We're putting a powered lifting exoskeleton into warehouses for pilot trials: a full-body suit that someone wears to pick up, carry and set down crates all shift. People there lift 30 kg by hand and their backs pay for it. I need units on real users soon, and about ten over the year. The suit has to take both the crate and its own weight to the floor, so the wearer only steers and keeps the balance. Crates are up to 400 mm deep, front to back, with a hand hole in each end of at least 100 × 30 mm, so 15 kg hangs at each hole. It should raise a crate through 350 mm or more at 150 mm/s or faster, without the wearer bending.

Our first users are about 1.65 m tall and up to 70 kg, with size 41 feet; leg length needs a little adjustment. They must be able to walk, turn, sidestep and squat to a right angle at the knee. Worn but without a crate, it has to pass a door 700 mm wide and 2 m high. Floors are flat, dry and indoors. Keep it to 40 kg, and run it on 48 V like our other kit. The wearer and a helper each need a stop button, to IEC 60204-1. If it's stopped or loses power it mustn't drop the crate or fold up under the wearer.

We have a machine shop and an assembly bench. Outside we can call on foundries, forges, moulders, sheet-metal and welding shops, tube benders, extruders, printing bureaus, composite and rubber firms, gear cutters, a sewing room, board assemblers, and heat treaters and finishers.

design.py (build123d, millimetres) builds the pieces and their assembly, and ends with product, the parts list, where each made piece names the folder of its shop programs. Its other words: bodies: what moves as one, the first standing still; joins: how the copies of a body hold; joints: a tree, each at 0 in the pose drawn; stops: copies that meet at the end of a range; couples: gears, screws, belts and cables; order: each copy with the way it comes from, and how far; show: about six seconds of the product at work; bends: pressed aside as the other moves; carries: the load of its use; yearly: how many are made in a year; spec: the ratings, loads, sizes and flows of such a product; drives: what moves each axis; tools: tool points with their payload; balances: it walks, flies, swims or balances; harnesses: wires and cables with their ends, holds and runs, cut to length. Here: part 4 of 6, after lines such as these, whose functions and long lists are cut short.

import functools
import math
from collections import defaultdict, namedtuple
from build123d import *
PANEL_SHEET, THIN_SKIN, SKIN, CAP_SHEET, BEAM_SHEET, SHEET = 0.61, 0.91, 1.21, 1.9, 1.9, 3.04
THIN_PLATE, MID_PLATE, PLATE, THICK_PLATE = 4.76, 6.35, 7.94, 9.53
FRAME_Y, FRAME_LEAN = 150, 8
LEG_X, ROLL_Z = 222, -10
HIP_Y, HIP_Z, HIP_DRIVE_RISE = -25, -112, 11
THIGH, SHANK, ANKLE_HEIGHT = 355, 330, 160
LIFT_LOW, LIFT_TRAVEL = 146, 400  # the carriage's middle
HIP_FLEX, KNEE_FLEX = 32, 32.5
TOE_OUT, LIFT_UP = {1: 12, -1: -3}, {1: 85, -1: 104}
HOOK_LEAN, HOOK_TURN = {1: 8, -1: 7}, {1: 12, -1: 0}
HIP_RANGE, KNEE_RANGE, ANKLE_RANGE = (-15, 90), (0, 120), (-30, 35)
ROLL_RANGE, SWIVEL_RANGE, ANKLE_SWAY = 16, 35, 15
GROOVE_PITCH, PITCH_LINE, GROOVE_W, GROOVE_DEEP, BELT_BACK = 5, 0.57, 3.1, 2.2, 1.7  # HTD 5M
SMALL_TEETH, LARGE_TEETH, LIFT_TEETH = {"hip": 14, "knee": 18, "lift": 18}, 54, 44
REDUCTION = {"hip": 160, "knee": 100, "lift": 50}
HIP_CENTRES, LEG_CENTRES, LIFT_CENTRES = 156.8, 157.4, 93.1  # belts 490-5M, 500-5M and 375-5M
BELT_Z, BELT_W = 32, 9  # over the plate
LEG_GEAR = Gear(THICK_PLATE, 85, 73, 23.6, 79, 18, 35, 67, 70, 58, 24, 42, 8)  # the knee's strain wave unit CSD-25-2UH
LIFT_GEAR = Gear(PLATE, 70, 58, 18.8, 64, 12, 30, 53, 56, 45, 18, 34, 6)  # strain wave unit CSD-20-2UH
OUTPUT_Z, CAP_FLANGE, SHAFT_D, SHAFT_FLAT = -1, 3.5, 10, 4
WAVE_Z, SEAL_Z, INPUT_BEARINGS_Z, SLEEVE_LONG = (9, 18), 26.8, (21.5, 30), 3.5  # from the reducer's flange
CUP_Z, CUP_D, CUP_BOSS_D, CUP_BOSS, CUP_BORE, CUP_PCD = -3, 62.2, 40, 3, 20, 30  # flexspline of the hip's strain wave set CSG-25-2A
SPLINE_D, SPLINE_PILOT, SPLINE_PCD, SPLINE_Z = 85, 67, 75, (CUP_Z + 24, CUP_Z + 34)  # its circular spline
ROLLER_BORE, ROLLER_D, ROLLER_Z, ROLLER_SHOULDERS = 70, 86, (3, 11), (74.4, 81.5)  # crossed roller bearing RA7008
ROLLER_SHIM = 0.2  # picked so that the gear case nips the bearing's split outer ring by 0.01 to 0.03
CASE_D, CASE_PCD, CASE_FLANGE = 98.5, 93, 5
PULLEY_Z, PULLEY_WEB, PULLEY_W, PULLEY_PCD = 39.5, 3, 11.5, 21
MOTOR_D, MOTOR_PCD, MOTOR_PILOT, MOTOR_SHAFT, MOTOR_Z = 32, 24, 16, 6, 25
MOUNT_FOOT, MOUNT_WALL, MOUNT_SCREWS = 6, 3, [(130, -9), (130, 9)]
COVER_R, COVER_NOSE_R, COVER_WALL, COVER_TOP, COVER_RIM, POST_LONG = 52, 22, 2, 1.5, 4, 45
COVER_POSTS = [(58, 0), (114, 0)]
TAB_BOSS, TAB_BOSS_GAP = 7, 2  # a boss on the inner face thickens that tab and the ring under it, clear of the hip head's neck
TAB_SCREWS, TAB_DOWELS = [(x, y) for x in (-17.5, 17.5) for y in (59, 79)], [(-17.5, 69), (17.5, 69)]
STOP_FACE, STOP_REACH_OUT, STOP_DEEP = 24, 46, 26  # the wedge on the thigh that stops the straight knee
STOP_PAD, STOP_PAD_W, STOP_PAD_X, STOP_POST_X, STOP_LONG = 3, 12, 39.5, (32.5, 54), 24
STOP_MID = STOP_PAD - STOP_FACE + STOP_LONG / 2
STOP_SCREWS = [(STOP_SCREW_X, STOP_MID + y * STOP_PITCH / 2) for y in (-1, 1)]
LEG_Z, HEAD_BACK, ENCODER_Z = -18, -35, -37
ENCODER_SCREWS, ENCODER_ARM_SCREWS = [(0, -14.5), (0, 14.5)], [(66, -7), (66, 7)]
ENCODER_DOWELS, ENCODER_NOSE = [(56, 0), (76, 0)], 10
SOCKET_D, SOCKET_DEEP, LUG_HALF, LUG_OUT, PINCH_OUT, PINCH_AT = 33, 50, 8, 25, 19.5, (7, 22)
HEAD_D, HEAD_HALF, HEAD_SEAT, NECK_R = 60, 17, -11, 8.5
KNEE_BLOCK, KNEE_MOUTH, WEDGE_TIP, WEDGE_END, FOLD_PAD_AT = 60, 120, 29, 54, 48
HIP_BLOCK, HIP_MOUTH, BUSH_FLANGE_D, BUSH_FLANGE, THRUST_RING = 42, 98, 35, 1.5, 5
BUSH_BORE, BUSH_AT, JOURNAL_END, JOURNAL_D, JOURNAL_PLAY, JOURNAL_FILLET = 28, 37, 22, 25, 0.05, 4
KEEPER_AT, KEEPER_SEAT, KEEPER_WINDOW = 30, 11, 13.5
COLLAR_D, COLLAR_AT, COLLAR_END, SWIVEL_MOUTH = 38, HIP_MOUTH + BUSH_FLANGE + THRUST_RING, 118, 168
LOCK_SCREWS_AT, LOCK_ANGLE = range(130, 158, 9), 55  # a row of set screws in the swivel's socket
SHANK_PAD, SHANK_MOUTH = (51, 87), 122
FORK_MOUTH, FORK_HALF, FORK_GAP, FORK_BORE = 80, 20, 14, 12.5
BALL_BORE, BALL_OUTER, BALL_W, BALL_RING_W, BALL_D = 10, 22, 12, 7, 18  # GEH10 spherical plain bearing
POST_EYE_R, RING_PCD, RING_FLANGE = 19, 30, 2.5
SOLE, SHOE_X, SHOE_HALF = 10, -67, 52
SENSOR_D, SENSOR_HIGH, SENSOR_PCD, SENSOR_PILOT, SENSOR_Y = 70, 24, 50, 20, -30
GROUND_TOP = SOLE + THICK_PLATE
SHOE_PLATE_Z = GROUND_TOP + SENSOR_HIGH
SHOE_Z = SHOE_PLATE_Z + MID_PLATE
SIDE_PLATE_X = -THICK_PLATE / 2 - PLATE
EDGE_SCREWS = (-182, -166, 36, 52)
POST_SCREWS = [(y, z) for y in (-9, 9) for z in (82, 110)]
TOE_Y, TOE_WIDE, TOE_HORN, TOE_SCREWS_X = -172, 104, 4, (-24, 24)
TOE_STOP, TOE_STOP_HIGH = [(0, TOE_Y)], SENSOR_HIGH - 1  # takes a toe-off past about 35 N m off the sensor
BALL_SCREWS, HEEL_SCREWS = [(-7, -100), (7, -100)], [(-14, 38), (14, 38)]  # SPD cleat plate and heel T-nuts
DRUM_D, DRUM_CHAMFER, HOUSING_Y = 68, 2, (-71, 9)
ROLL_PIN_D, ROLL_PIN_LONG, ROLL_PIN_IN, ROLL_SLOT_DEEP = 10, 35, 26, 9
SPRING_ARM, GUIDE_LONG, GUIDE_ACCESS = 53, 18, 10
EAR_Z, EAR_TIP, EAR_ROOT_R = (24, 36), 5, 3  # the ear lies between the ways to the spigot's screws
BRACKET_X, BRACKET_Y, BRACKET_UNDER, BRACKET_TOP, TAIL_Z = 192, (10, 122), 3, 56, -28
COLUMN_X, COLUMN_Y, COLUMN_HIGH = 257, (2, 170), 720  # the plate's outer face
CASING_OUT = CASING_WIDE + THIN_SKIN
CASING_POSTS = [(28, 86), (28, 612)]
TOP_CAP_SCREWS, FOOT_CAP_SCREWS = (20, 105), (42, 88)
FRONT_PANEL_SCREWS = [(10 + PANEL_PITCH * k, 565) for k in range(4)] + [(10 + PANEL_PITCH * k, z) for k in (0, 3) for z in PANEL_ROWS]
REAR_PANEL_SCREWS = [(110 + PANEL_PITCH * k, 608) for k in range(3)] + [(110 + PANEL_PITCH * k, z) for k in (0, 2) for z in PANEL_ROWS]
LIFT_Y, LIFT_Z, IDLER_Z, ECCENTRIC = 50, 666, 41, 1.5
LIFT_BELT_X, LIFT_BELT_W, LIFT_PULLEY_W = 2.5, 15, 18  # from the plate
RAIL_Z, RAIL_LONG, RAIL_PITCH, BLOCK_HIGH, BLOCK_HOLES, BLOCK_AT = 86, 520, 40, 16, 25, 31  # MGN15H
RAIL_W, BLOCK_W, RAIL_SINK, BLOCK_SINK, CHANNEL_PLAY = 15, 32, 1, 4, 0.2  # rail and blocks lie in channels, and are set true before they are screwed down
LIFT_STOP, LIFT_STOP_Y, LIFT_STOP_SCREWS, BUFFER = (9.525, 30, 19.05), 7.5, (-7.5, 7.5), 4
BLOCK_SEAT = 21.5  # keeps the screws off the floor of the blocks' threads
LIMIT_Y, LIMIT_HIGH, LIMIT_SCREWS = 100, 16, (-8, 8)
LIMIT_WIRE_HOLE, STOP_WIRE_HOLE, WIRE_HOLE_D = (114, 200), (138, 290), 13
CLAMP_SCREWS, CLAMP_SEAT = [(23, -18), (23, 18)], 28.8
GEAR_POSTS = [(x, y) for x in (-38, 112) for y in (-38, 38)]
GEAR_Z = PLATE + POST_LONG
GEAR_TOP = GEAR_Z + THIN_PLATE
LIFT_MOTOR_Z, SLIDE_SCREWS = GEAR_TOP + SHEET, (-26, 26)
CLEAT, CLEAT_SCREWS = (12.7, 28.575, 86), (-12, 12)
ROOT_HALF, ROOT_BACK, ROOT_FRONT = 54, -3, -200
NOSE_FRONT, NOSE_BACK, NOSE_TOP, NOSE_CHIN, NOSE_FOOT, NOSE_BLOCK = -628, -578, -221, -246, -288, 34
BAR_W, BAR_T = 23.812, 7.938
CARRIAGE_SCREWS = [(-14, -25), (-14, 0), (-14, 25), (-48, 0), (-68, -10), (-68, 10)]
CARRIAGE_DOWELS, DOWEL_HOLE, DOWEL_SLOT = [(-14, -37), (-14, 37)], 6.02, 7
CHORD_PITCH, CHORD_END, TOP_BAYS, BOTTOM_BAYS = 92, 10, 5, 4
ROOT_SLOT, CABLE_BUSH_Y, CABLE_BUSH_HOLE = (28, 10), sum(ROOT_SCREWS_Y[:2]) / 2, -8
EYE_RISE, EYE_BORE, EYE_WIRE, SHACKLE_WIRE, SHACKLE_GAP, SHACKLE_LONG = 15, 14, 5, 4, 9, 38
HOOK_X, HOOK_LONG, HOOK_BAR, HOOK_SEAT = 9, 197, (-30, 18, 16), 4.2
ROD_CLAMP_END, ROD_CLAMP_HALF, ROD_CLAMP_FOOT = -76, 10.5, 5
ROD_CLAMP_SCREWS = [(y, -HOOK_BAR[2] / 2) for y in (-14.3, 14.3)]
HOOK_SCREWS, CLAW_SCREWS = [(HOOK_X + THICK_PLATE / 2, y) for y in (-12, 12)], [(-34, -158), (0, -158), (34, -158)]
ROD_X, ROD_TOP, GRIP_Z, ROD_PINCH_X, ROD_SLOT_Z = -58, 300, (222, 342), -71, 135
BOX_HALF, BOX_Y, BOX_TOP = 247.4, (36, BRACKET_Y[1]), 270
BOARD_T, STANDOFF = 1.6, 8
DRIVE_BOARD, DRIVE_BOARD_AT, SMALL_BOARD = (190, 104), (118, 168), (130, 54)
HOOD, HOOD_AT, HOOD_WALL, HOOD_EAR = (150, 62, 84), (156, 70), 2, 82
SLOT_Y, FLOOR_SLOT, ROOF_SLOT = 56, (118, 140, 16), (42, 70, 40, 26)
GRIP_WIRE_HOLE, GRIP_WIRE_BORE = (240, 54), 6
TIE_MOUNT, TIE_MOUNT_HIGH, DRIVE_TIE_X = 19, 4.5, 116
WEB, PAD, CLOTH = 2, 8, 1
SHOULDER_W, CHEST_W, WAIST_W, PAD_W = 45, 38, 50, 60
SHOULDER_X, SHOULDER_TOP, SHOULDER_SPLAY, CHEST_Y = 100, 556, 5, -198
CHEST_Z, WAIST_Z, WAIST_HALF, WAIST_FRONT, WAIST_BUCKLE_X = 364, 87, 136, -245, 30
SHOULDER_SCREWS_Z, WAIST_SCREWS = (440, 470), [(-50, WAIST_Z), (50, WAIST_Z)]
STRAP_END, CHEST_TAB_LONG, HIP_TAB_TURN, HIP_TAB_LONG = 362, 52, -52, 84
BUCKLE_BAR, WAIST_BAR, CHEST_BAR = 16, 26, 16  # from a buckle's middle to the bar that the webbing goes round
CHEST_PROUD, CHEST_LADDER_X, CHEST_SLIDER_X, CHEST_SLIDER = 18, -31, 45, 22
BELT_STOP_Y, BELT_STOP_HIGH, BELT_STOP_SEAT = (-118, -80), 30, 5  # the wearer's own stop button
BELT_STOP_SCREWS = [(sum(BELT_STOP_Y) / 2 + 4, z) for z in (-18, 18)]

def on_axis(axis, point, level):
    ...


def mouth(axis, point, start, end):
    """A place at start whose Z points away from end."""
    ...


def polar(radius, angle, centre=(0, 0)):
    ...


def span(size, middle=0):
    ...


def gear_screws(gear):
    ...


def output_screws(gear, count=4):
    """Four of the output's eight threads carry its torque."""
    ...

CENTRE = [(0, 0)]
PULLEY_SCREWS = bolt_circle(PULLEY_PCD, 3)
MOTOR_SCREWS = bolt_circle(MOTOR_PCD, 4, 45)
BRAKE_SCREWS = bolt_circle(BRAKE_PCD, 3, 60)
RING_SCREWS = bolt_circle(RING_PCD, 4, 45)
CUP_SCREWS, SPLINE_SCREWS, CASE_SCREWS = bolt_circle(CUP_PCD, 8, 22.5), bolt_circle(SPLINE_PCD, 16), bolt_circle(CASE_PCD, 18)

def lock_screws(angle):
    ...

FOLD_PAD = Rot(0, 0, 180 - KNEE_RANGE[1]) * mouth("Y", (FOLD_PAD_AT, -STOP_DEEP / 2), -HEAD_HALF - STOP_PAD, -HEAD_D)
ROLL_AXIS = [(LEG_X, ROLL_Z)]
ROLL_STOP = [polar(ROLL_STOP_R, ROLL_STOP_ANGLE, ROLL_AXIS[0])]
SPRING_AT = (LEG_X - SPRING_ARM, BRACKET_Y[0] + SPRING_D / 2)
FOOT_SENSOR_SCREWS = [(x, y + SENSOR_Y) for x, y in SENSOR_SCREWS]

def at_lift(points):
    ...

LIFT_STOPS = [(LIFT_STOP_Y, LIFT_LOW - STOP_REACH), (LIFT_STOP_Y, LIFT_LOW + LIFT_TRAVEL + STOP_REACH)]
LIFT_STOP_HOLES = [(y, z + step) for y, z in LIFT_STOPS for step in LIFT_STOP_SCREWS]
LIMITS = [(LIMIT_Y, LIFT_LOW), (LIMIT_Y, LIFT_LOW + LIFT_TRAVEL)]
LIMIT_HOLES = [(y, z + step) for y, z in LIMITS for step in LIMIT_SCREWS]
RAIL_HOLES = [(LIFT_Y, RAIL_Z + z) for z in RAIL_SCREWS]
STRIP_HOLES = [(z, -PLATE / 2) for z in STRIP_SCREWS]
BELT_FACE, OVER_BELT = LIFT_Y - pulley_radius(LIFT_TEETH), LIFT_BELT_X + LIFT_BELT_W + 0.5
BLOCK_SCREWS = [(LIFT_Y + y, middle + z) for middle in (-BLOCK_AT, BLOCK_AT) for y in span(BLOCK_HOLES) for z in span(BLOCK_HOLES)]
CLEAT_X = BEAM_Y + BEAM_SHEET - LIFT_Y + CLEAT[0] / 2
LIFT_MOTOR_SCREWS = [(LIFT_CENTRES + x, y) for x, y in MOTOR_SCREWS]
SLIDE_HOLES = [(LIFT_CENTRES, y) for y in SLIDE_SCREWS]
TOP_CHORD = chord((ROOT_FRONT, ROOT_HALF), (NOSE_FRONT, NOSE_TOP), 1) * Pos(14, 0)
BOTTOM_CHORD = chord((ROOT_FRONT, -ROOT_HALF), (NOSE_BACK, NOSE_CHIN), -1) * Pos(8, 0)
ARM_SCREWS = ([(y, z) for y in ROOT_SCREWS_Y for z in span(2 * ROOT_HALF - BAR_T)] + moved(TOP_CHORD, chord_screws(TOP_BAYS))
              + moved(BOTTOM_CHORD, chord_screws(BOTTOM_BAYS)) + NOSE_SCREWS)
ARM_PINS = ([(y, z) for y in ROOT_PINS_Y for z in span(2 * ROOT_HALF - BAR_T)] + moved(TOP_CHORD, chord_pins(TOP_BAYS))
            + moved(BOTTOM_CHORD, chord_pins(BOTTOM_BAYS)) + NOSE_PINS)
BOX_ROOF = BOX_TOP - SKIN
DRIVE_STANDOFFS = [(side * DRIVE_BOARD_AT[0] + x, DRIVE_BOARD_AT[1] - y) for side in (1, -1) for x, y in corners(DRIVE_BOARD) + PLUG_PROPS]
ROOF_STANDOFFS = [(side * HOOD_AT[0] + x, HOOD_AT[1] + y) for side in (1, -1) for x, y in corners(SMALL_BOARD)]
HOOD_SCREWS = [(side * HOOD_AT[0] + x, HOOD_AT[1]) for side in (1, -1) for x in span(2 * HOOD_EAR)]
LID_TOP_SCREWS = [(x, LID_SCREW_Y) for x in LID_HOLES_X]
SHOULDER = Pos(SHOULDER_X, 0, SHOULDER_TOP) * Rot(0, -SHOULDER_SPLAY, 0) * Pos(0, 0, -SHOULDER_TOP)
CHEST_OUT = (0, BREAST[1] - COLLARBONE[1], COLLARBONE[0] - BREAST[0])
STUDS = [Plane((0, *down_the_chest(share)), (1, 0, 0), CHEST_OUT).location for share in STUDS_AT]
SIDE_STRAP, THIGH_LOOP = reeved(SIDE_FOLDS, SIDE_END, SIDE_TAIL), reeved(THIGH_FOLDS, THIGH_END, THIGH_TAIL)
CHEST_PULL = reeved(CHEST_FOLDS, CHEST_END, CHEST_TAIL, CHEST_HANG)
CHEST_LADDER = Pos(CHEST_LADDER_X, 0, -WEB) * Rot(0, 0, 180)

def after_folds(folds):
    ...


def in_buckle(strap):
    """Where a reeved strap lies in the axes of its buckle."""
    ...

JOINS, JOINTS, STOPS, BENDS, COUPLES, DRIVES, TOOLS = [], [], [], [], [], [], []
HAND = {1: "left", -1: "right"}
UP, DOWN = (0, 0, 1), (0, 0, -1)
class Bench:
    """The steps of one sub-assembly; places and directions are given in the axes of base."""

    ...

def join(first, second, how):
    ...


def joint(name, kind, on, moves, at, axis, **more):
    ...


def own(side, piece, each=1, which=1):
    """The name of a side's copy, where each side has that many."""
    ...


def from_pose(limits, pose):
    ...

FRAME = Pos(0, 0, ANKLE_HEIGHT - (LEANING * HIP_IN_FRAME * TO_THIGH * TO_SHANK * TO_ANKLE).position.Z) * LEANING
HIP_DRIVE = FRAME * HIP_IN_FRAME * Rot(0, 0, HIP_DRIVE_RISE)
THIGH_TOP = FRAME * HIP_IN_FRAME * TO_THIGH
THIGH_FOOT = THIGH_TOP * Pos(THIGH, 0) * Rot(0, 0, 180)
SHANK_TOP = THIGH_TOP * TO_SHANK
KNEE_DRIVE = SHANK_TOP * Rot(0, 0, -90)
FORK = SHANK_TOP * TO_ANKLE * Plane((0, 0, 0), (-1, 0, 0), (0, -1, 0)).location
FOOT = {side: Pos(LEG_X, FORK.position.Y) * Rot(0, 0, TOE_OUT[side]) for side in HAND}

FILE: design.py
COLUMN = FRAME * Plane.YZ.offset(COLUMN_X).location
LIFT_DRIVE = COLUMN * Pos(LIFT_Y, LIFT_Z) * Rot(180, 0, 0)
ARM = {side: COLUMN * Pos(0, LIFT_LOW + LIFT_UP[side]) for side in HAND}
ARM_EYE = {side: ARM[side] * Plane(((NOSE_FRONT + NOSE_BACK) / 2, NOSE_FOOT, BAR_W / 2), (0, 0, 1), (0, -1, 0)).location for side in HAND}
EYE_PLAY = (EYE_BORE - SHACKLE_WIRE) / 2 - 0.1
SHACKLE = {side: Pos((ARM_EYE[side] * Pos(0, 0, EYE_RISE + EYE_PLAY)).position) for side in HAND}
HOOK = {side: SHACKLE[side] * Pos(0, 0, -SHACKLE_LONG) * Rot(0, HOOK_LEAN[side], HOOK_TURN[side]) * Pos(0, 0, -EYE_RISE - EYE_PLAY) for side in HAND}
UPRIGHT = Rot(90, 0, 0)  # a plate drawn as (x, z), its thickness toward the front
ACROSS = [1, 0, 0]


REDUCER_PARTS = {"lift": ("Reducer housing", "Reducer output", "Wave generator", "Cap O-ring", "Input cap"),
                 "knee": ("Knee reducer housing", "Knee reducer output", "Knee wave generator", "Leg cap O-ring", "Leg input cap")}

# The leg motor gives 0.24 N m rated and 0.48 peak at 12000 rpm, through the belt and the reducer, at 70%; its brake holds 0.4 N m.
# Hip, 54:14 and 160:1, 617:1: 103 and 207 N m; the reducer allows 140 on average and 229 repeatedly, and the brake holds 247.
# 30 kg on the hooks asks 86 to 94 N m of each hip on both feet, and 172 to 189 of the stance hip in a step (199 with the other leg forward).
# Knee, 54:18 and 100:1, 300:1: 50 and 100 N m, and the brake holds 120; a loaded step asks 66 N m, a loaded squat to 90 degrees 76.
# The controller holds what a joint puts on the wearer, by the force sensors, under 50 N m.
LEG_RATING = {"hip": {"rated": 103, "peak": 207, "speed": 116}, "knee": {"rated": 50, "peak": 100, "speed": 240}}


def build_input_cap(flange, piece, shaft_body):
    cap = Bench(flange.side, flange.base, flange.body)
    lid = cap.put(piece)
    join(cap.put("Shaft seal", Pos(0, 0, SEAL_Z)), lid, "press")
    rings = [cap.bearing(6800, Pos(0, 0, INPUT_BEARINGS_Z[1]), shaft_body, cap.body, UP)]
    shaft = cap.put("Input shaft", body=shaft_body)
    cap.put("Shaft sleeve", Pos(0, 0, INPUT_BEARINGS_Z[1] - SLEEVE_LONG), DOWN, body=shaft_body)
    rings.append(cap.bearing(6800, Pos(0, 0, INPUT_BEARINGS_Z[0]), shaft_body, cap.body, DOWN))
    cap.put("Shaft sleeve", Pos(0, 0, WAVE_Z[1]), DOWN, body=shaft_body)
    join([inner for inner, _ in rings], shaft, "press")
    join(rings[0][1], lid, "glue")  # retaining compound fixes the ring under the belt; the other floats
    return cap


def clamp_wave_generator(bench, shaft_body, axis):
    bench.put("Wide washer M4", Pos(0, 0, WAVE_Z[0] - 1), DOWN, body=shaft_body)
    bench.screws("cap", 4, 10, "Z", CENTRE, WAVE_Z[0] - 1, 1, shaft_body)
    joint(shaft_body, "hinge", bench.body, shaft_body, bench.spot(0, 0, INPUT_BEARINGS_Z[1]), axis)


def fit_reducer(bench, gear, name, output, axis, output_joint, sense, output_turn=Location()):
    """A strain wave unit, its cap and input shaft, and the large pulley."""
    shaft_body, flange, kind = f"{name} input", bench.at(bench.base * Pos(0, 0, gear.plate)), name.split()[1]
    housing, spline, wave, o_ring, lid = REDUCER_PARTS[kind]
    unit = flange.step([flange.copy(housing), flange.copy(spline, output_turn, output), flange.copy(wave, body=shaft_body)])
    flange.put(o_ring, Pos(0, 0, gear.long - 0.4))
    flange.group(f"{kind} input cap", build_input_cap(flange, lid, shaft_body))
    flange.screws("cap", 3, gear.screw_long, "Z", gear_screws(gear), gear.long + CAP_FLANGE)
    clamp_wave_generator(flange, shaft_body, axis)
    COUPLES.append({"follows": shaft_body, "drive": output_joint, "ratio": sense * REDUCTION[kind], "between": [unit[2], unit[1]], "unit": True})
    return flange.put("Large pulley", Pos(0, 0, PULLEY_Z), body=shaft_body)


def fit_hip_gear(bench, name, output, axis):
    """The hip is built up on its plate: shim, bearing, hip head, gear case, the strain wave set, and the large pulley."""
    shaft_body, flange, top = f"{name} input", bench.at(bench.base * Pos(0, 0, THICK_PLATE)), bench.at(THIGH_TOP, output)
    bench.put("Bearing shim", Pos(0, 0, ROLLER_Z[0] - ROLLER_SHIM))
    inner, _ = bench.bearing("RA7008", Location(), output, bench.body, UP)
    join(inner, top.put("Hip head", come=DOWN), "glue")  # retaining compound takes up the seat's and the ring's play
    top.put("Spiral ring", Pos(0, 0, ROLLER_Z[1]), in_place="wound")
    bench.put("Hip gear case")
    flange.screws("cap", 3, 12, "Z", CASE_SCREWS, CASE_FLANGE)
    _, cup = bench.step([bench.copy("Hip reducer housing"), top.copy("Hip reducer output")])
    top.screws("cap", 6, 14, "Z", CUP_SCREWS, CUP_Z + CUP_BOSS)
    cap = build_input_cap(flange, "Hip input cap", shaft_body)
    wave = cap.put("Hip wave generator", come=DOWN, body=shaft_body)
    clamp_wave_generator(cap, shaft_body, axis)
    flange.group("hip input cap", cap)
    bench.screws("cap", 4, 20, "Z", SPLINE_SCREWS, SPLINE_Z[1] + CAP_FLANGE)
    COUPLES.append({"follows": shaft_body, "drive": name, "ratio": -REDUCTION["hip"], "between": [wave, cup], "unit": True})
    return flange.put("Large pulley", Pos(0, 0, PULLEY_Z), body=shaft_body)


SOCKET_SIDE = {"hip": -1, "knee": 1}  # the side of the drive plate on which the motor's cables run


def fit_motor(bench, name, kind, place, come, turn=0):
    return bench.step([bench.copy(f"{kind} motor", place * Rot(0, 0, turn)), bench.copy(f"{kind} rotor", place, f"{name} rotor")], come)


def fit_small_pulley(bench, name, centres, axis, come):
    rotor, middle = f"{name} rotor", BELT_Z + BELT_W / 2
    piece, screw, long = ("Hip pulley", "Set screw M3x5", 5) if name.endswith("hip") else ("Small pulley", "Set screw", 8)
    pulley = bench.put(piece, Pos(centres, 0, middle), come, body=rotor)
    bench.many(screw, "X", [(0, middle)], centres + 2.5 + long, centres, body=rotor)
    joint(rotor, "hinge", bench.body, rotor, bench.spot(centres, 0, middle), axis)
    return pulley


def fit_belt(bench, name, piece, small, large):
    belt = bench.put(piece, Pos(0, 0, BELT_Z), in_place="wound")
    COUPLES.append({"follows": f"{name} rotor", "drive": f"{name} input", "between": [small, large], "belt": belt})


def fit_pad(bench, place, on):
    join(buffer := bench.at(bench.base * place).put("Stop pad", travel=12), on, "glue")
    return buffer


def fit_stop_post(bench):
    post = bench.put("Stop post", Pos(0, STOP_MID), DOWN)
    bench.screws("cap", 5, 20, "Z", STOP_SCREWS, THICK_PLATE)
    return fit_pad(bench, Pos(STOP_PAD_X, STOP_MID - STOP_LONG / 2, -STOP_DEEP / 2) * UPRIGHT, post)


def leg_drive(side, base, name, body, output):
    """Gives the drive's steps, and at the knee the pad that ends extension."""
    bench, kind = Bench(side, base, body), name.split()[1]
    top, hip = bench.at(base * Pos(0, 0, THICK_PLATE)), kind == "hip"
    axis, centres, belt = ([-1, 0, 0], HIP_CENTRES, "Hip belt") if hip else (ACROSS, LEG_CENTRES, "Leg belt")
    bench.tie_mount(kind, bench.put("{} hip plate") if hip else bench.put("Drive plate", flip=THICK_PLATE), (DRIVE_TIE_X, 0, 0), (0, 1, 0), DOWN)
    buffer = None if hip else fit_stop_post(bench)
    large = fit_hip_gear(bench, name, output, axis) if hip else fit_reducer(bench, LEG_GEAR, name, output, axis, name, 1, base.inverse() * THIGH_FOOT)
    top.screws("sunk", 3, 6, "Z", PULLEY_SCREWS, PULLEY_Z + PULLEY_WEB, body=f"{name} input")
    top.put("Motor mount", Pos(centres, 0))
    top.screws("cap", 4, 14, "Z", MOUNT_SCREWS, MOUNT_FOOT)
    motor = fit_motor(top, name, "Leg", Pos(centres, 0, MOTOR_Z), DOWN, 90 * SOCKET_SIDE[kind])
    top.screws("sunk", 3, 8, "Z", [(centres + x, y) for x, y in MOTOR_SCREWS], MOTOR_Z + MOUNT_WALL)
    fit_belt(top, name, belt, fit_small_pulley(top, name, centres, axis, UP), large)
    top.many("Long post", "Z", COVER_POSTS, 0, -1)
    top.put("Drive cover")
    top.put("Cover panel", Pos(0, 0, POST_LONG + COVER_TOP))
    top.screws("button", 4, 10, "Z", COVER_POSTS, POST_LONG + COVER_TOP + SKIN)
    DRIVES.append({"joint": name, "by": motor, **LEG_RATING[kind], "brake": True})
    return bench, buffer


def fit_encoder(bench, on):
    join(bench.many("Dowel 3", "Z", ENCODER_DOWELS, ENCODER_Z + 5, 0), on, "press")
    bench.put("Encoder arm", Pos(0, 0, ENCODER_Z - SHEET), DOWN)
    bench.screws("cap", 3, 8, "Z", ENCODER_ARM_SCREWS, ENCODER_Z - SHEET, 1)
    bench.put("Joint encoder", mouth("Z", (0, 0), ENCODER_Z - SHEET, 0), DOWN)
    bench.screws("button", 3, 5, "Z", ENCODER_SCREWS, ENCODER_Z - SHEET - 2, 1)


def fit_magnet(bench, head):
    join(bench.put("Encoder magnet", Pos(0, 0, HEAD_BACK), DOWN), head, "glue")

def build_foot(side, body, shank_body):
    foot = Bench(side, FOOT[side] * Pos(SHOE_X, 0), body)
    foot.put("Force sensor", Pos(0, SENSOR_Y, GROUND_TOP))
    foot.put("Shoe plate", Pos(0, 0, SHOE_PLATE_Z), flip="x")
    foot.screws("sunk", 6, 16, "Z", FOOT_SENSOR_SCREWS, SHOE_Z)
    foot.put("Toe block", Pos(0, TOE_Y, SHOE_Z))
    foot.screws("cap", 4, 14, "Z", [(x, TOE_Y) for x in TOE_SCREWS_X], SHOE_PLATE_Z, 1)
    foot.put("{} shoe", Pos(0, 0, SHOE_Z))
    foot.screws("button", 5, 12, "Z", BALL_SCREWS, SHOE_PLATE_Z, 1)
    foot.put("Heel cup", Pos(0, 0, SHOE_PLATE_Z), DOWN, flip="x")
    foot.screws("cap", 5, 16, "Z", HEEL_SCREWS, SHOE_PLATE_Z - SHEET, 1)
    base = Bench(side, foot.base, body)
    ground = base.put("Ground plate", Pos(0, 0, SOLE), flip=THICK_PLATE)
    base.many("Toe stop", "Z", TOE_STOP, GROUND_TOP, 0)
    foot.group("ground plate", base, DOWN)
    foot.screws("cap", 6, 18, "Z", FOOT_SENSOR_SCREWS, SOLE, 1)
    join(foot.put("Sole", come=DOWN, flip=SOLE), ground, "glue")
    flank = foot.at(FOOT[side] * Plane.YZ.location)
    flank.put("Side plate", Pos(0, 0, SIDE_PLATE_X), flip=PLATE)
    flank.screws("cap", 5, 16, "Z", [(y, SOLE + THICK_PLATE / 2) for y in EDGE_SCREWS], -THICK_PLATE / 2)
    post = flank.put("Foot post", Pos(0, 0, -THICK_PLATE / 2), flip="x")
    flank.screws("cap", 5, 16, "Z", POST_SCREWS, THICK_PLATE / 2)
    eye = flank.at(flank.base * Pos(0, ANKLE_HEIGHT))
    join(eye.step([eye.copy("Ankle ball seat"), eye.copy("Ankle ball", Rot(0, -TOE_OUT[side], 0), shank_body)])[0], post, "press")
    eye.put("Bearing ring", Pos(0, 0, THICK_PLATE / 2))
    eye.screws("sunk", 3, 8, "Z", RING_SCREWS, THICK_PLATE / 2 + RING_FLANGE)
    return foot


def build_leg(side):
    hip, knee, head, thigh, shin, foot = (f"{HAND[side]} {n}" for n in ("hip", "knee", "hip head", "thigh", "shank", "foot"))
    lower = Bench(side, SHANK_TOP, shin)
    shank_block = lower.put("Shank block")
    drive = lower.at(KNEE_DRIVE)
    folded = fit_pad(lower, FOLD_PAD, shank_block)
    join(drive.many("Dowel 6", "Z", TAB_DOWELS, -12, -20), shank_block, "press")
    steps, straight = leg_drive(side, KNEE_DRIVE, knee, shin, thigh)
    drive.group("knee drive", steps)
    drive.screws("cap", 5, 20, "Z", TAB_SCREWS, LEG_GEAR.plate)
    top = lower.at(THIGH_FOOT, thigh)
    knee_head = top.put("{} knee head", come=DOWN)
    top.screws("cap", 8, 20, "Z", output_screws(LEG_GEAR), HEAD_SEAT, 1)
    fit_magnet(top, knee_head)
    STOPS.extend({"joint": knee, "at": end, "between": [knee_head, buffer]} for end, buffer in zip(from_pose(KNEE_RANGE, KNEE_FLEX), (straight, folded)))
    fit_encoder(lower, shank_block)
    thigh_tube = top.put("Thigh tube", Pos(KNEE_MOUTH - SOCKET_DEEP, 0, LEG_Z), (1, 0, 0))
    top.pinch(knee_head, thigh_tube, KNEE_MOUTH, heads=-1)
    top = lower.at(THIGH_TOP, thigh)
    top.pinch(top.put("Swivel", Pos(0, 0, LEG_Z), (-1, 0, 0)), thigh_tube, SWIVEL_MOUTH)
    top.step([top.copy("Set screw M3x4", Pos(0, 0, LEG_Z) * place) for place in lock_screws(LOCK_ANGLE)], (0, *polar(1, 90 + LOCK_ANGLE)), 20)
    top.put("Thrust ring", mouth("X", (0, LEG_Z), COLLAR_AT - THRUST_RING, 0), (-1, 0, 0), 90)
    shank_tube = lower.put("Shank tube", Pos(SHANK_MOUTH - SOCKET_DEEP, 0, LEG_Z), (1, 0, 0))
    lower.pinch(shank_block, shank_tube, SHANK_MOUTH)
    ankle = lower.at(FORK)
    ankle.pinch(ankle.put("Ankle fork", come=(-1, 0, 0)), shank_tube, FORK_MOUTH, 0)
    ankle.group("foot", build_foot(side, foot, shin), (-1, 0, 0), 160)
    ankle.put("Ankle pin", mouth("Y", (0, 0), -FORK_HALF, 0), (0, -1, 0))
    ankle.many("Ankle spacer", "Y", CENTRE, BALL_W / 2, 0, 30)
    ankle.put("Wide washer M5", mouth("Y", (0, 0), FORK_HALF, 0), (0, 1, 0))
    ankle.screws("button", 5, 10, "Y", CENTRE, FORK_HALF + 1.2)

    leg = Bench(side, FRAME, hip)
    housing = leg.put("{} roll housing")
    front, back = HOUSING_Y
    for face, other in ((front, back), (back, front)):
        join(leg.many("Roll bush", "Y", ROLL_AXIS, face, other), housing, "press")
    join(pin := leg.many("Roll stop pin", "Y", ROLL_STOP, back - ROLL_PIN_IN, front)[0], housing, "press")
    leg.screws("cap", 6, 60, "Y", ROLL_STOP, front + 6, 1)
    join(buffer := leg.many("Roll buffer", "Y", ROLL_STOP, back, front)[0], pin, "glue")
    STOPS.extend({"joint": f"{hip} roll", "at": end, "between": [buffer, f"{HAND[side].title()} hip bracket-1"]} for end in span(2 * ROLL_RANGE))
    drive = leg.at(HIP_DRIVE)
    join(drive.many("Dowel 8", "Z", TAB_DOWELS, -TAB_BOSS - 12, -TAB_BOSS - 20), housing, "press")
    steps, _ = leg_drive(side, HIP_DRIVE, hip, hip, head)
    drive.group("hip drive", steps)
    drive.screws("cap", 5, 25, "Z", TAB_SCREWS, LEG_GEAR.plate)
    top = leg.at(THIGH_TOP, head)
    fit_magnet(top, hip_head := own(side, "Hip head"))
    join(top.put("Swivel bush", mouth("X", (0, LEG_Z), BUSH_AT, 0), (1, 0, 0), 80), hip_head, "press")
    join(top.put("Flanged bush", mouth("X", (0, LEG_Z), HIP_MOUTH, 0), (1, 0, 0)), hip_head, "press")
    STOPS.extend({"joint": hip, "at": end, "between": [hip_head, housing]} for end in from_pose(HIP_RANGE, HIP_FLEX))
    fit_encoder(leg.at(HIP_DRIVE * Rot(0, 0, 90)), housing)
    top.group("lower leg", lower, (1, 0, 0))
    keeper = top.screws("cap", 6, 8, "Z", [(KEEPER_AT, 0)], LEG_Z - KEEPER_SEAT, 1, thigh)[0]
    leg.many("Roll shaft", "Y", ROLL_AXIS, *BRACKET_Y, 120, "frame")

    free = {"after": {hip: 30, knee: 45}}
    joint(f"{hip} roll", "hinge", "frame", hip, leg.spot(LEG_X, HIP_Y, ROLL_Z), leg.way(0, -side, 0), range=[-ROLL_RANGE, ROLL_RANGE], **free)
    joint(hip, "hinge", hip, head, top.spot(), [-1, 0, 0], range=from_pose(HIP_RANGE, HIP_FLEX))
    joint(f"{thigh} swivel", "hinge", head, thigh, top.spot(HIP_BLOCK, 0, LEG_Z), top.way(1, 0, 0), range=[-SWIVEL_RANGE, SWIVEL_RANGE], **free)
    joint(knee, "hinge", thigh, shin, lower.spot(), ACROSS, range=from_pose(KNEE_RANGE, KNEE_FLEX))
    sway, pitch = [-ANKLE_SWAY, ANKLE_SWAY], from_pose(ANKLE_RANGE, KNEE_FLEX - HIP_FLEX + FRAME_LEAN)
    joint(f"{HAND[side]} ankle", "ball", shin, foot, ankle.spot(), [-1, 0, 0], **free, holds_by="hand",
          range={"turn": pitch, "tilt": from_pose(sway, -side * TOE_OUT[side]), "lean": sway})
    STOPS.extend({"joint": f"{thigh} swivel", "at": end, "between": [keeper, hip_head]} for end in span(2 * SWIVEL_RANGE))
    return leg


def fit_roll_spring(half):
    """Carries the frame on the stance leg. The lever leaves it when the leg swings out, so that the wearer can step aside."""
    unit = Bench(half.side, FRAME * Pos(*SPRING_AT, EAR_Z[0]), "frame")
    spring = unit.put("Roll spring")
    join(spring, unit.put("Spring guide"), "press")
    half.group("roll spring", unit, (-1, 0, 0), 50)
    half.many("Cap screw M4x25", "Z", [SPRING_AT], EAR_Z[0] - GUIDE_LONG, EAR_Z[0], 80)
    BENDS.append([spring, f"{HAND[half.side].title()} roll housing-1"])


def build_column(side):
    """The column plate with the lift's drive on its inner face."""
    lift = f"{HAND[side]} lift"
    column = Bench(side, COLUMN, "frame")
    plate = column.put("{} column plate")
    panels = column.step([column.copy(piece, Pos(0, 0, -PLATE - PANEL_SHEET), flip=PANEL_SHEET) for piece in ("Front panel", "Rear panel")], DOWN)
    column.screws("button", 3, 6, "Z", FRONT_PANEL_SCREWS + REAR_PANEL_SCREWS, -PLATE - PANEL_SHEET, 1)
    column.tie_mount("column", panels[0], (14, 296, -PLATE - PANEL_SHEET), (0, 1, 0), DOWN)
    for k, z in enumerate((290, 445), 1):
        column.tie_mount(f"limit {k}", plate, (LIMIT_WIRE_HOLE[0], z, 0), (0, 1, 0), UP)
    join(column.put("Wire liner", Pos(*LIMIT_WIRE_HOLE)), plate, "glue")
    if side < 0:
        join(column.put("Wire liner", Pos(*STOP_WIRE_HOLE)), plate, "glue")
        for k, z in enumerate((445, 554), 1):
            column.tie_mount(f"stop {k}", plate, (STOP_WIRE_HOLE[0], z, 0), (0, 1, 0), UP)
    column.at(FRAME).put("Edge strip", Pos(COLUMN_X - PLATE / 2, COLUMN_Y[0], 0) * UPRIGHT, (0, -1, 0), flip="x")
    column.screws("cap", 3, 8, "X", STRIP_HOLES, COLUMN_Y[0] - SKIN, 1)
    drive = column.at(LIFT_DRIVE)
    large = fit_reducer(drive, LIFT_GEAR, lift, f"{lift} pulley", ACROSS, f"{lift} pulley", -1)
    hub_z = PLATE + PULLEY_Z + PULLEY_WEB
    drive.put("Brake hub", Pos(0, 0, hub_z), body=f"{lift} input")
    drive.screws("sunk", 3, 10, "Z", PULLEY_SCREWS, hub_z + 3, body=f"{lift} input")
    drive.many("Long post", "Z", GEAR_POSTS, PLATE, 0)
    unit = Bench(side, LIFT_DRIVE, "frame")
    unit.put("Gear plate", Pos(0, 0, GEAR_Z))
    unit.put("Beam cleat", Pos(CLEAT_X, 0, GEAR_TOP))
    unit.screws("button", 5, 12, "Z", [(CLEAT_X, y) for y in CLEAT_SCREWS], GEAR_Z, 1)
    slide = Bench(side, LIFT_DRIVE, "frame")
    slide.put("Motor slide", Pos(LIFT_CENTRES, 0, GEAR_TOP))
    motor = fit_motor(slide, lift, "Lift", mouth("Z", (LIFT_CENTRES, 0), LIFT_MOTOR_Z, LIFT_MOTOR_Z + 1), UP)
    slide.screws("button", 3, 8, "Z", LIFT_MOTOR_SCREWS, GEAR_TOP, 1)
    small = fit_small_pulley(slide.at(LIFT_DRIVE * Pos(0, 0, PLATE)), lift, LIFT_CENTRES, ACROSS, DOWN)
    unit.group("lift motor", slide)
    fit_belt(unit.at(LIFT_DRIVE * Pos(0, 0, PLATE)), lift, "Motor belt", small, large)
    drive.group("gear plate", unit)
    drive.screws("sunk", 4, 12, "Z", GEAR_POSTS, GEAR_TOP)
    drive.screws("cap", 4, 8, "Z", SLIDE_HOLES, LIFT_MOTOR_Z)
    drive.step([drive.copy("Lift brake", Pos(0, 0, GEAR_TOP)), drive.copy("Brake disc", Pos(0, 0, GEAR_TOP), f"{lift} input")])
    drive.screws("cap", 3, 8, "Z", BRAKE_SCREWS, GEAR_TOP + 3)
    # 0.12 N m rated and 0.24 peak at 8000 rpm, through 150:1 at 70%, on a pitch radius of 35 mm
    DRIVES.append({"joint": lift, "by": motor, "rated": 360, "peak": 700, "speed": 195, "brake": True})
    return column


def fit_lift(column):
    """Rail, belt and arm on the column plate's outer face, and the casing over them."""
    side = column.side
    lift, arm = f"{HAND[side]} lift", f"{HAND[side]} arm"
    column.put("Rail", Pos(LIFT_Y, RAIL_Z, -RAIL_SINK), flip="x")
    column.screws("cap", 3, 12, "Z", RAIL_HOLES, 5.5 - RAIL_SINK)
    moving = column.at(ARM[side], arm)
    for z in (BLOCK_AT, -BLOCK_AT):
        moving.put("Rail block", Pos(LIFT_Y, z, -RAIL_SINK), (0, -1, 0), 330)
    pulley = column.put("Lift pulley", Pos(LIFT_Y, LIFT_Z, -OUTPUT_Z), body=f"{lift} pulley")
    column.screws("cap", 6, 16, "Z", at_lift(output_screws(LIFT_GEAR)), 8 - OUTPUT_Z, body=f"{lift} pulley")
    idler = column.at(COLUMN * Pos(LIFT_Y, IDLER_Z))
    wheel = idler.step([idler.copy("Idler wheel", body=f"{lift} idler"), idler.copy("Idler hub")])[0]
    idler.put("Idler axle")
    idler.screws("cap", 6, 30, "Z", [(ECCENTRIC, 0)], 23)
    belt = column.put("Lift belt", Pos(LIFT_Y, IDLER_Z, LIFT_BELT_X) * Rot(0, 0, 90), in_place="wound")
    clamp = moving.put("Belt clamp")
    moving.group("arm", build_arm(side, arm))
    moving.screws("cap", 3, 10, "Z", BLOCK_SCREWS, BLOCK_SEAT)
    moving.screws("cap", 4, 20, "Z", CLAMP_SCREWS, CLAMP_SEAT)
    stops, buffers = column.many("Lift stop", "Z", LIFT_STOPS, 0, -1), []
    column.screws("cap", 4, 25, "Z", LIFT_STOP_HOLES, LIFT_STOP[2])
    for stop, (y, z), toward in zip(stops, LIFT_STOPS, (1, -1)):
        buffers.append(column.put("Lift buffer", mouth("Y", (y, LIFT_STOP[2] / 2), z + toward * LIFT_STOP[1] / 2, z)))
        join(buffers[-1], stop, "glue")
    column.many("Limit switch", "Z", LIMITS, 0, -1)
    column.screws("cap", 3, 12, "Z", LIMIT_HOLES, 5)
    column.many("Short post", "Z", CASING_POSTS, 0, -1)
    casing = column.put("{} casing")
    column.screws("button", 4, 10, "Z", CASING_POSTS, CASING_OUT)
    join(column.put("Side cap", Pos(LIFT_Y, LIFT_Z, CASING_OUT)), casing, "snap")
    top = column.at(FRAME * Pos(COLUMN_X, 0, COLUMN_HIGH))
    top.put("Top cap", flip=CAP_SHEET)
    top.screws("button", 3, 8, "Z", [(-PLATE / 2, y) for y in TOP_CAP_SCREWS], CAP_SHEET)
    foot = column.at(FRAME * Pos(COLUMN_X, 0, -SKIN))
    foot.put("Foot cap", come=DOWN, flip=SKIN)
    foot.screws("button", 3, 6, "Z", [(-PLATE / 2, y) for y in FOOT_CAP_SCREWS], 0, 1)

    travel = from_pose((0, LIFT_TRAVEL), LIFT_UP[side])
    joint(lift, "slide", "frame", arm, moving.spot(LIFT_Y, 0, 7), moving.way(0, 1, 0), range=travel)
    joint(f"{lift} pulley", "hinge", "frame", f"{lift} pulley", column.spot(LIFT_Y, LIFT_Z, 0), ACROSS)
    joint(f"{lift} idler", "hinge", "frame", f"{lift} idler", idler.spot(0, 0, 10), ACROSS)
    STOPS.extend({"joint": lift, "at": end, "between": [own(side, "Carriage"), buffer]} for end, buffer in zip(travel, buffers))
    COUPLES.insert(0, {"follows": f"{lift} pulley", "drive": lift, "ratio": -360 / (LIFT_TEETH * GROOVE_PITCH), "between": [pulley, clamp], "belt": belt})
    COUPLES.append({"follows": f"{lift} idler", "drive": f"{lift} pulley", "between": [wheel, pulley], "belt": belt})


def build_arm(side, body):
    """Stacked flat on the bench round the carriage: both plates go onto its dowels loose, and the screws come last."""
    arm, core = Bench(side, ARM[side], body), Bench(side, ARM[side], body)
    carriage = core.put("Carriage")
    join(core.put("Limit magnet", Pos(LIMIT_Y, 0, OVER_BELT), DOWN), carriage, "glue")
    join(core.many("Long dowel", "Z", CARRIAGE_DOWELS, -SHEET, -BAR_W), carriage, "press")
    inner = arm.put("Inner arm plate", Pos(0, 0, -SHEET), flip=SHEET)
    join(arm.many("Dowel 3", "Z", ARM_PINS, -SHEET, -BAR_W), inner, "press")
    arm.tie_mount("nose", inner, (-572, -218, -SHEET), (-1, -1, 0), DOWN)
    arm.step([arm.copy("Root bar", Pos(0, z)) for z in span(2 * ROOT_HALF - BAR_T)])
    arm.put("Cable bush", Pos(CABLE_BUSH_Y, -ROOT_HALF, BAR_W / 2), (0, -1, 0), 20, flip=0)
    _, lower, _ = arm.step([arm.copy("Top chord", TOP_CHORD), arm.copy("Bottom chord", BOTTOM_CHORD), arm.copy("Nose block", flip=BAR_W)])
    arm.at(ARM[side] * BOTTOM_CHORD).tie_mount("arm", lower, (CHORD_END + 2 * CHORD_PITCH - 12, -BAR_T / 2, BAR_W / 2), (1, 0, 0), (0, -1, 0))
    arm.group("carriage", core)
    arm.put("{} arm plate", Pos(0, 0, BAR_W))
    arm.screws("sunk", 3, 30, "Z", CARRIAGE_SCREWS + ARM_SCREWS, BAR_W + SHEET)
    arm.at(ARM_EYE[side]).put("Eye bolt")
    return arm


def fit_hook(main):
    side = main.side
    arm_body, link_body, hook_body = (f"{HAND[side]} {n}" for n in ("arm", "shackle", "hook"))
    link = main.at(SHACKLE[side], link_body)
    swing = {"at": link.spot(0, 0, -(SHACKLE_GAP + SHACKLE_WIRE) / 2), "axis": ACROSS, "angle": -90}
    link.steps.append({"put": [link.copy("Shackle")], "turn": swing, "path": [[0, 0, 3], [0, 70, 0], [0, 0, -60]]})

    hook = Bench(side, HOOK[side], hook_body)
    hook.put("Hook bar")
    hook.put("Eye bolt")
    plate = hook.at(HOOK[side] * Plane.YZ.offset(HOOK_X).location)
    plate.put("Hook plate", come=(0, -1, 0), flip="x")
    hook.screws("cap", 4, 20, "Z", HOOK_SCREWS, -HOOK_SEAT)
    clamp = hook.put("Rod clamp", come=(-1, 0, 0))
    hook.screws("cap", 4, 14, "X", ROD_CLAMP_SCREWS, HOOK_BAR[0] - ROD_CLAMP_FOOT, 1)
    claw = hook.put("Claw", Pos(HOOK_X, 0, 0), (-1, 0, 0))
    plate.screws("button", 5, 12, "Z", CLAW_SCREWS, -THIN_PLATE, 1)
    join(clamp, rod := hook.put("Grip rod", Pos(ROD_X, 0), flip="x"), "clamp")
    hook.screws("cap", 4, 20, "Y", [(ROD_PINCH_X, -HOOK_BAR[2] / 2)], -side * ROD_CLAMP_HALF, side)
    join(hook.put("Rod plug", Pos(ROD_X, 0, -HOOK_BAR[2]), DOWN), rod, "press")
    join(grip := hook.put("Grip", Pos(ROD_X, 0), travel=100, flip="x"), rod, "glue")
    join(hook.put("Grip button", Pos(ROD_X, 0, GRIP_Z[1])), grip, "glue")
    link.group("hook", hook, DOWN, 25)
    link.put("Shackle pin", mouth("Y", (0, -SHACKLE_LONG), -8.7, 0), (0, -1, 0), 25)
    joint(link_body, "ball", arm_body, link_body, link.spot(0, 0, -SHACKLE_WIRE / 2), [0, 0, 1], slack=True, holds_by="hand")
    joint(hook_body, "ball", link_body, hook_body, link.spot(0, 0, SHACKLE_WIRE / 2 - SHACKLE_LONG), [0, 0, 1], slack=True, holds_by="hand")
    TOOLS.append({"on": claw, "at": hook.spot(-30, 0, -HOOK_LONG - 4), "payload_kg": 15})


CHEST_TAB = FRAME * SHOULDER * Plane((0, CHEST_Y, STRAP_END - 2 + CHEST_TAB_LONG / 2), DOWN, (0, -1, 0)).location
CHEST_BUCKLE = CHEST_TAB * Pos(CHEST_TAB_LONG + BUCKLE_BAR, 0)
HIP_TAB = CHEST_BUCKLE * in_buckle(SIDE_STRAP) * after_folds(SIDE_STRAP[1]) * Pos(SIDE_STRAP[0] - 16, 0, WEB) * Rot(0, 0, HIP_TAB_TURN) * Pos(-14, 0)
HIP_BUCKLE = HIP_TAB * Pos(HIP_TAB_LONG + BUCKLE_BAR, 0)
BELT_STOP = FRAME * Pos(0, 0, WAIST_Z) * Plane.YZ.offset(WAIST_HALF).location


def fit_adjuster(bench, tab, piece, strap):
    join(tab, buckle := bench.put("Strap buckle", along=tab), "tie")
    join(name := bench.put(piece, in_buckle(strap), in_place="threaded"), buckle, "tie")  # wound round the middle bar, not stitched: it runs when the lip is lifted
    return name


def fit_belt_stop(main):
    box, axis = Bench(1, BELT_STOP, "frame"), (0, BELT_STOP_HIGH / 2)
    box.put("Belt stop box")
    box.put("Stop button nut", mouth("X", axis, BELT_STOP_Y[0] + 6.5, 0), DOWN)
    box.put("Stop button", mouth("X", axis, BELT_STOP_Y[0], 0), (-1, 0, 0))
    flank = main.at(BELT_STOP)
    flank.put("Belt stop plate", Pos(0, 0, -WEB - SHEET), DOWN)
    flank.group("belt stop", box)
    flank.screws("cap", 3, 10, "Z", BELT_STOP_SCREWS, BELT_STOP_SEAT)


def fit_straps(main):
    shoulder = main.at(FRAME * SHOULDER)
    strap = shoulder.put("Shoulder strap", flip="x", in_place="threaded")
    shoulder.many("Wide washer M5", "Y", [(0, z) for z in SHOULDER_SCREWS_Z], -WEB, 0)
    shoulder.screws("button", 5, 10, "Y", [(0, z) for z in SHOULDER_SCREWS_Z], -WEB - 1.2, 1)
    join(shoulder.put("Pad flap", flip="x", in_place="threaded"), strap, "sew")
    join(shoulder.step([shoulder.copy("Press stud", place * Pos(0, 0, WEB)) for place in STUDS], CHEST_OUT), strap, "crimp")
    cushion = Bench(main.side, shoulder.base, "frame")
    cover = cushion.put("Pad cover", flip="x")
    cushion.put("Shoulder pad", come=(1, 0, 0), travel=70, flip="x")
    for x in span(PAD_W - CLOTH):
        join(cushion.put("Pad gusset", Plane.YZ.offset(x).location, (x, 0, 0), 20, flip=0), cover, "sew")
    shoulder.group("shoulder pad", cushion, (-1, 0, 0), 70)
    join(cover, strap, "sew")
    join(strap, tab := main.at(CHEST_TAB).put("Chest tab"), "sew")
    side_strap = fit_adjuster(main.at(CHEST_BUCKLE), tab, "{} side strap", SIDE_STRAP)
    join(side_strap, tab := main.at(HIP_TAB).put("Hip tab", in_place="threaded"), "sew")
    join(fit_adjuster(main.at(HIP_BUCKLE), tab, "{} thigh loop", THIGH_LOOP), side_strap, "sew")
    return strap


def fit_chest_strap(main, left, right):
    """Neither half is stitched to the buckle: the right runs in its ladder lock, the left in a slider."""
    middle = main.at(FRAME * mouth("Y", (0, CHEST_Z), CHEST_Y + WEB - CHEST_PROUD, 0))
    join(left, half := main.put("Chest strap", Pos(0, 0, CHEST_Z), in_place="threaded"), "sew")
    join(half, middle.put("Chest slider", Pos(CHEST_SLIDER_X, 0, 0.1), along=half), "clamp")
    join(half, buckle := middle.put("Chest buckle", along=half), "tie")
    join(pull := middle.put("Chest pull strap", CHEST_LADDER * in_buckle(CHEST_PULL), in_place="threaded"), buckle, "tie")
    join(right, pull, "sew")


def fit_standoffs(bench, axis, points, face, toward, box):
    join(bench.step([bench.copy("Standoff", mouth(axis, p, face, face - toward)) for p in points], tuple(on_axis(axis, (0, 0), -toward)), 20), box, "press")

def build_box():
    bench = Bench(1, FRAME, "frame")
    box = bench.put("Equipment box")
    fit_standoffs(bench, "Y", DRIVE_STANDOFFS, BOX_Y[0], 1, box)
    fit_standoffs(bench, "Z", ROOF_STANDOFFS, BOX_ROOF, 1, box)
    join(bench.many("Clinch nut", "Z", HOOD_SCREWS + LID_TOP_SCREWS, BOX_ROOF, BOX_TOP, 20), box, "press")
    for side in HAND:
        bench.put("Floor grommet", Pos(side * FLOOR_SLOT[0], SLOT_Y, BRACKET_TOP), DOWN)
        bench.put("Roof grommet", Pos(side * ROOF_SLOT[0], ROOF_SLOT[1], BOX_ROOF) * Rot(0, 0, 90))
        bench.at(FRAME, side=side).tie_mount("roof", box, (185, 92, BOX_ROOF), (1, 0, 0), DOWN)
        bench.put("Round grommet", Pos(side * GRIP_WIRE_HOLE[0], GRIP_WIRE_HOLE[1], BOX_ROOF))
        bench.put("Drive board", mouth("Y", (side * DRIVE_BOARD_AT[0], DRIVE_BOARD_AT[1]), BOX_Y[0] + STANDOFF, 0), (0, 1, 0), 100)
    bench.screws("button", 3, 6, "Y", DRIVE_STANDOFFS, BOX_Y[0] + STANDOFF + BOARD_T)
    for side, board in ((1, "Control board"), (-1, "Power board")):
        bench.put(board, Pos(side * HOOD_AT[0], HOOD_AT[1], BOX_ROOF + STANDOFF))
    bench.screws("button", 3, 6, "Z", ROOF_STANDOFFS, BOX_ROOF + STANDOFF + BOARD_T)
    return bench
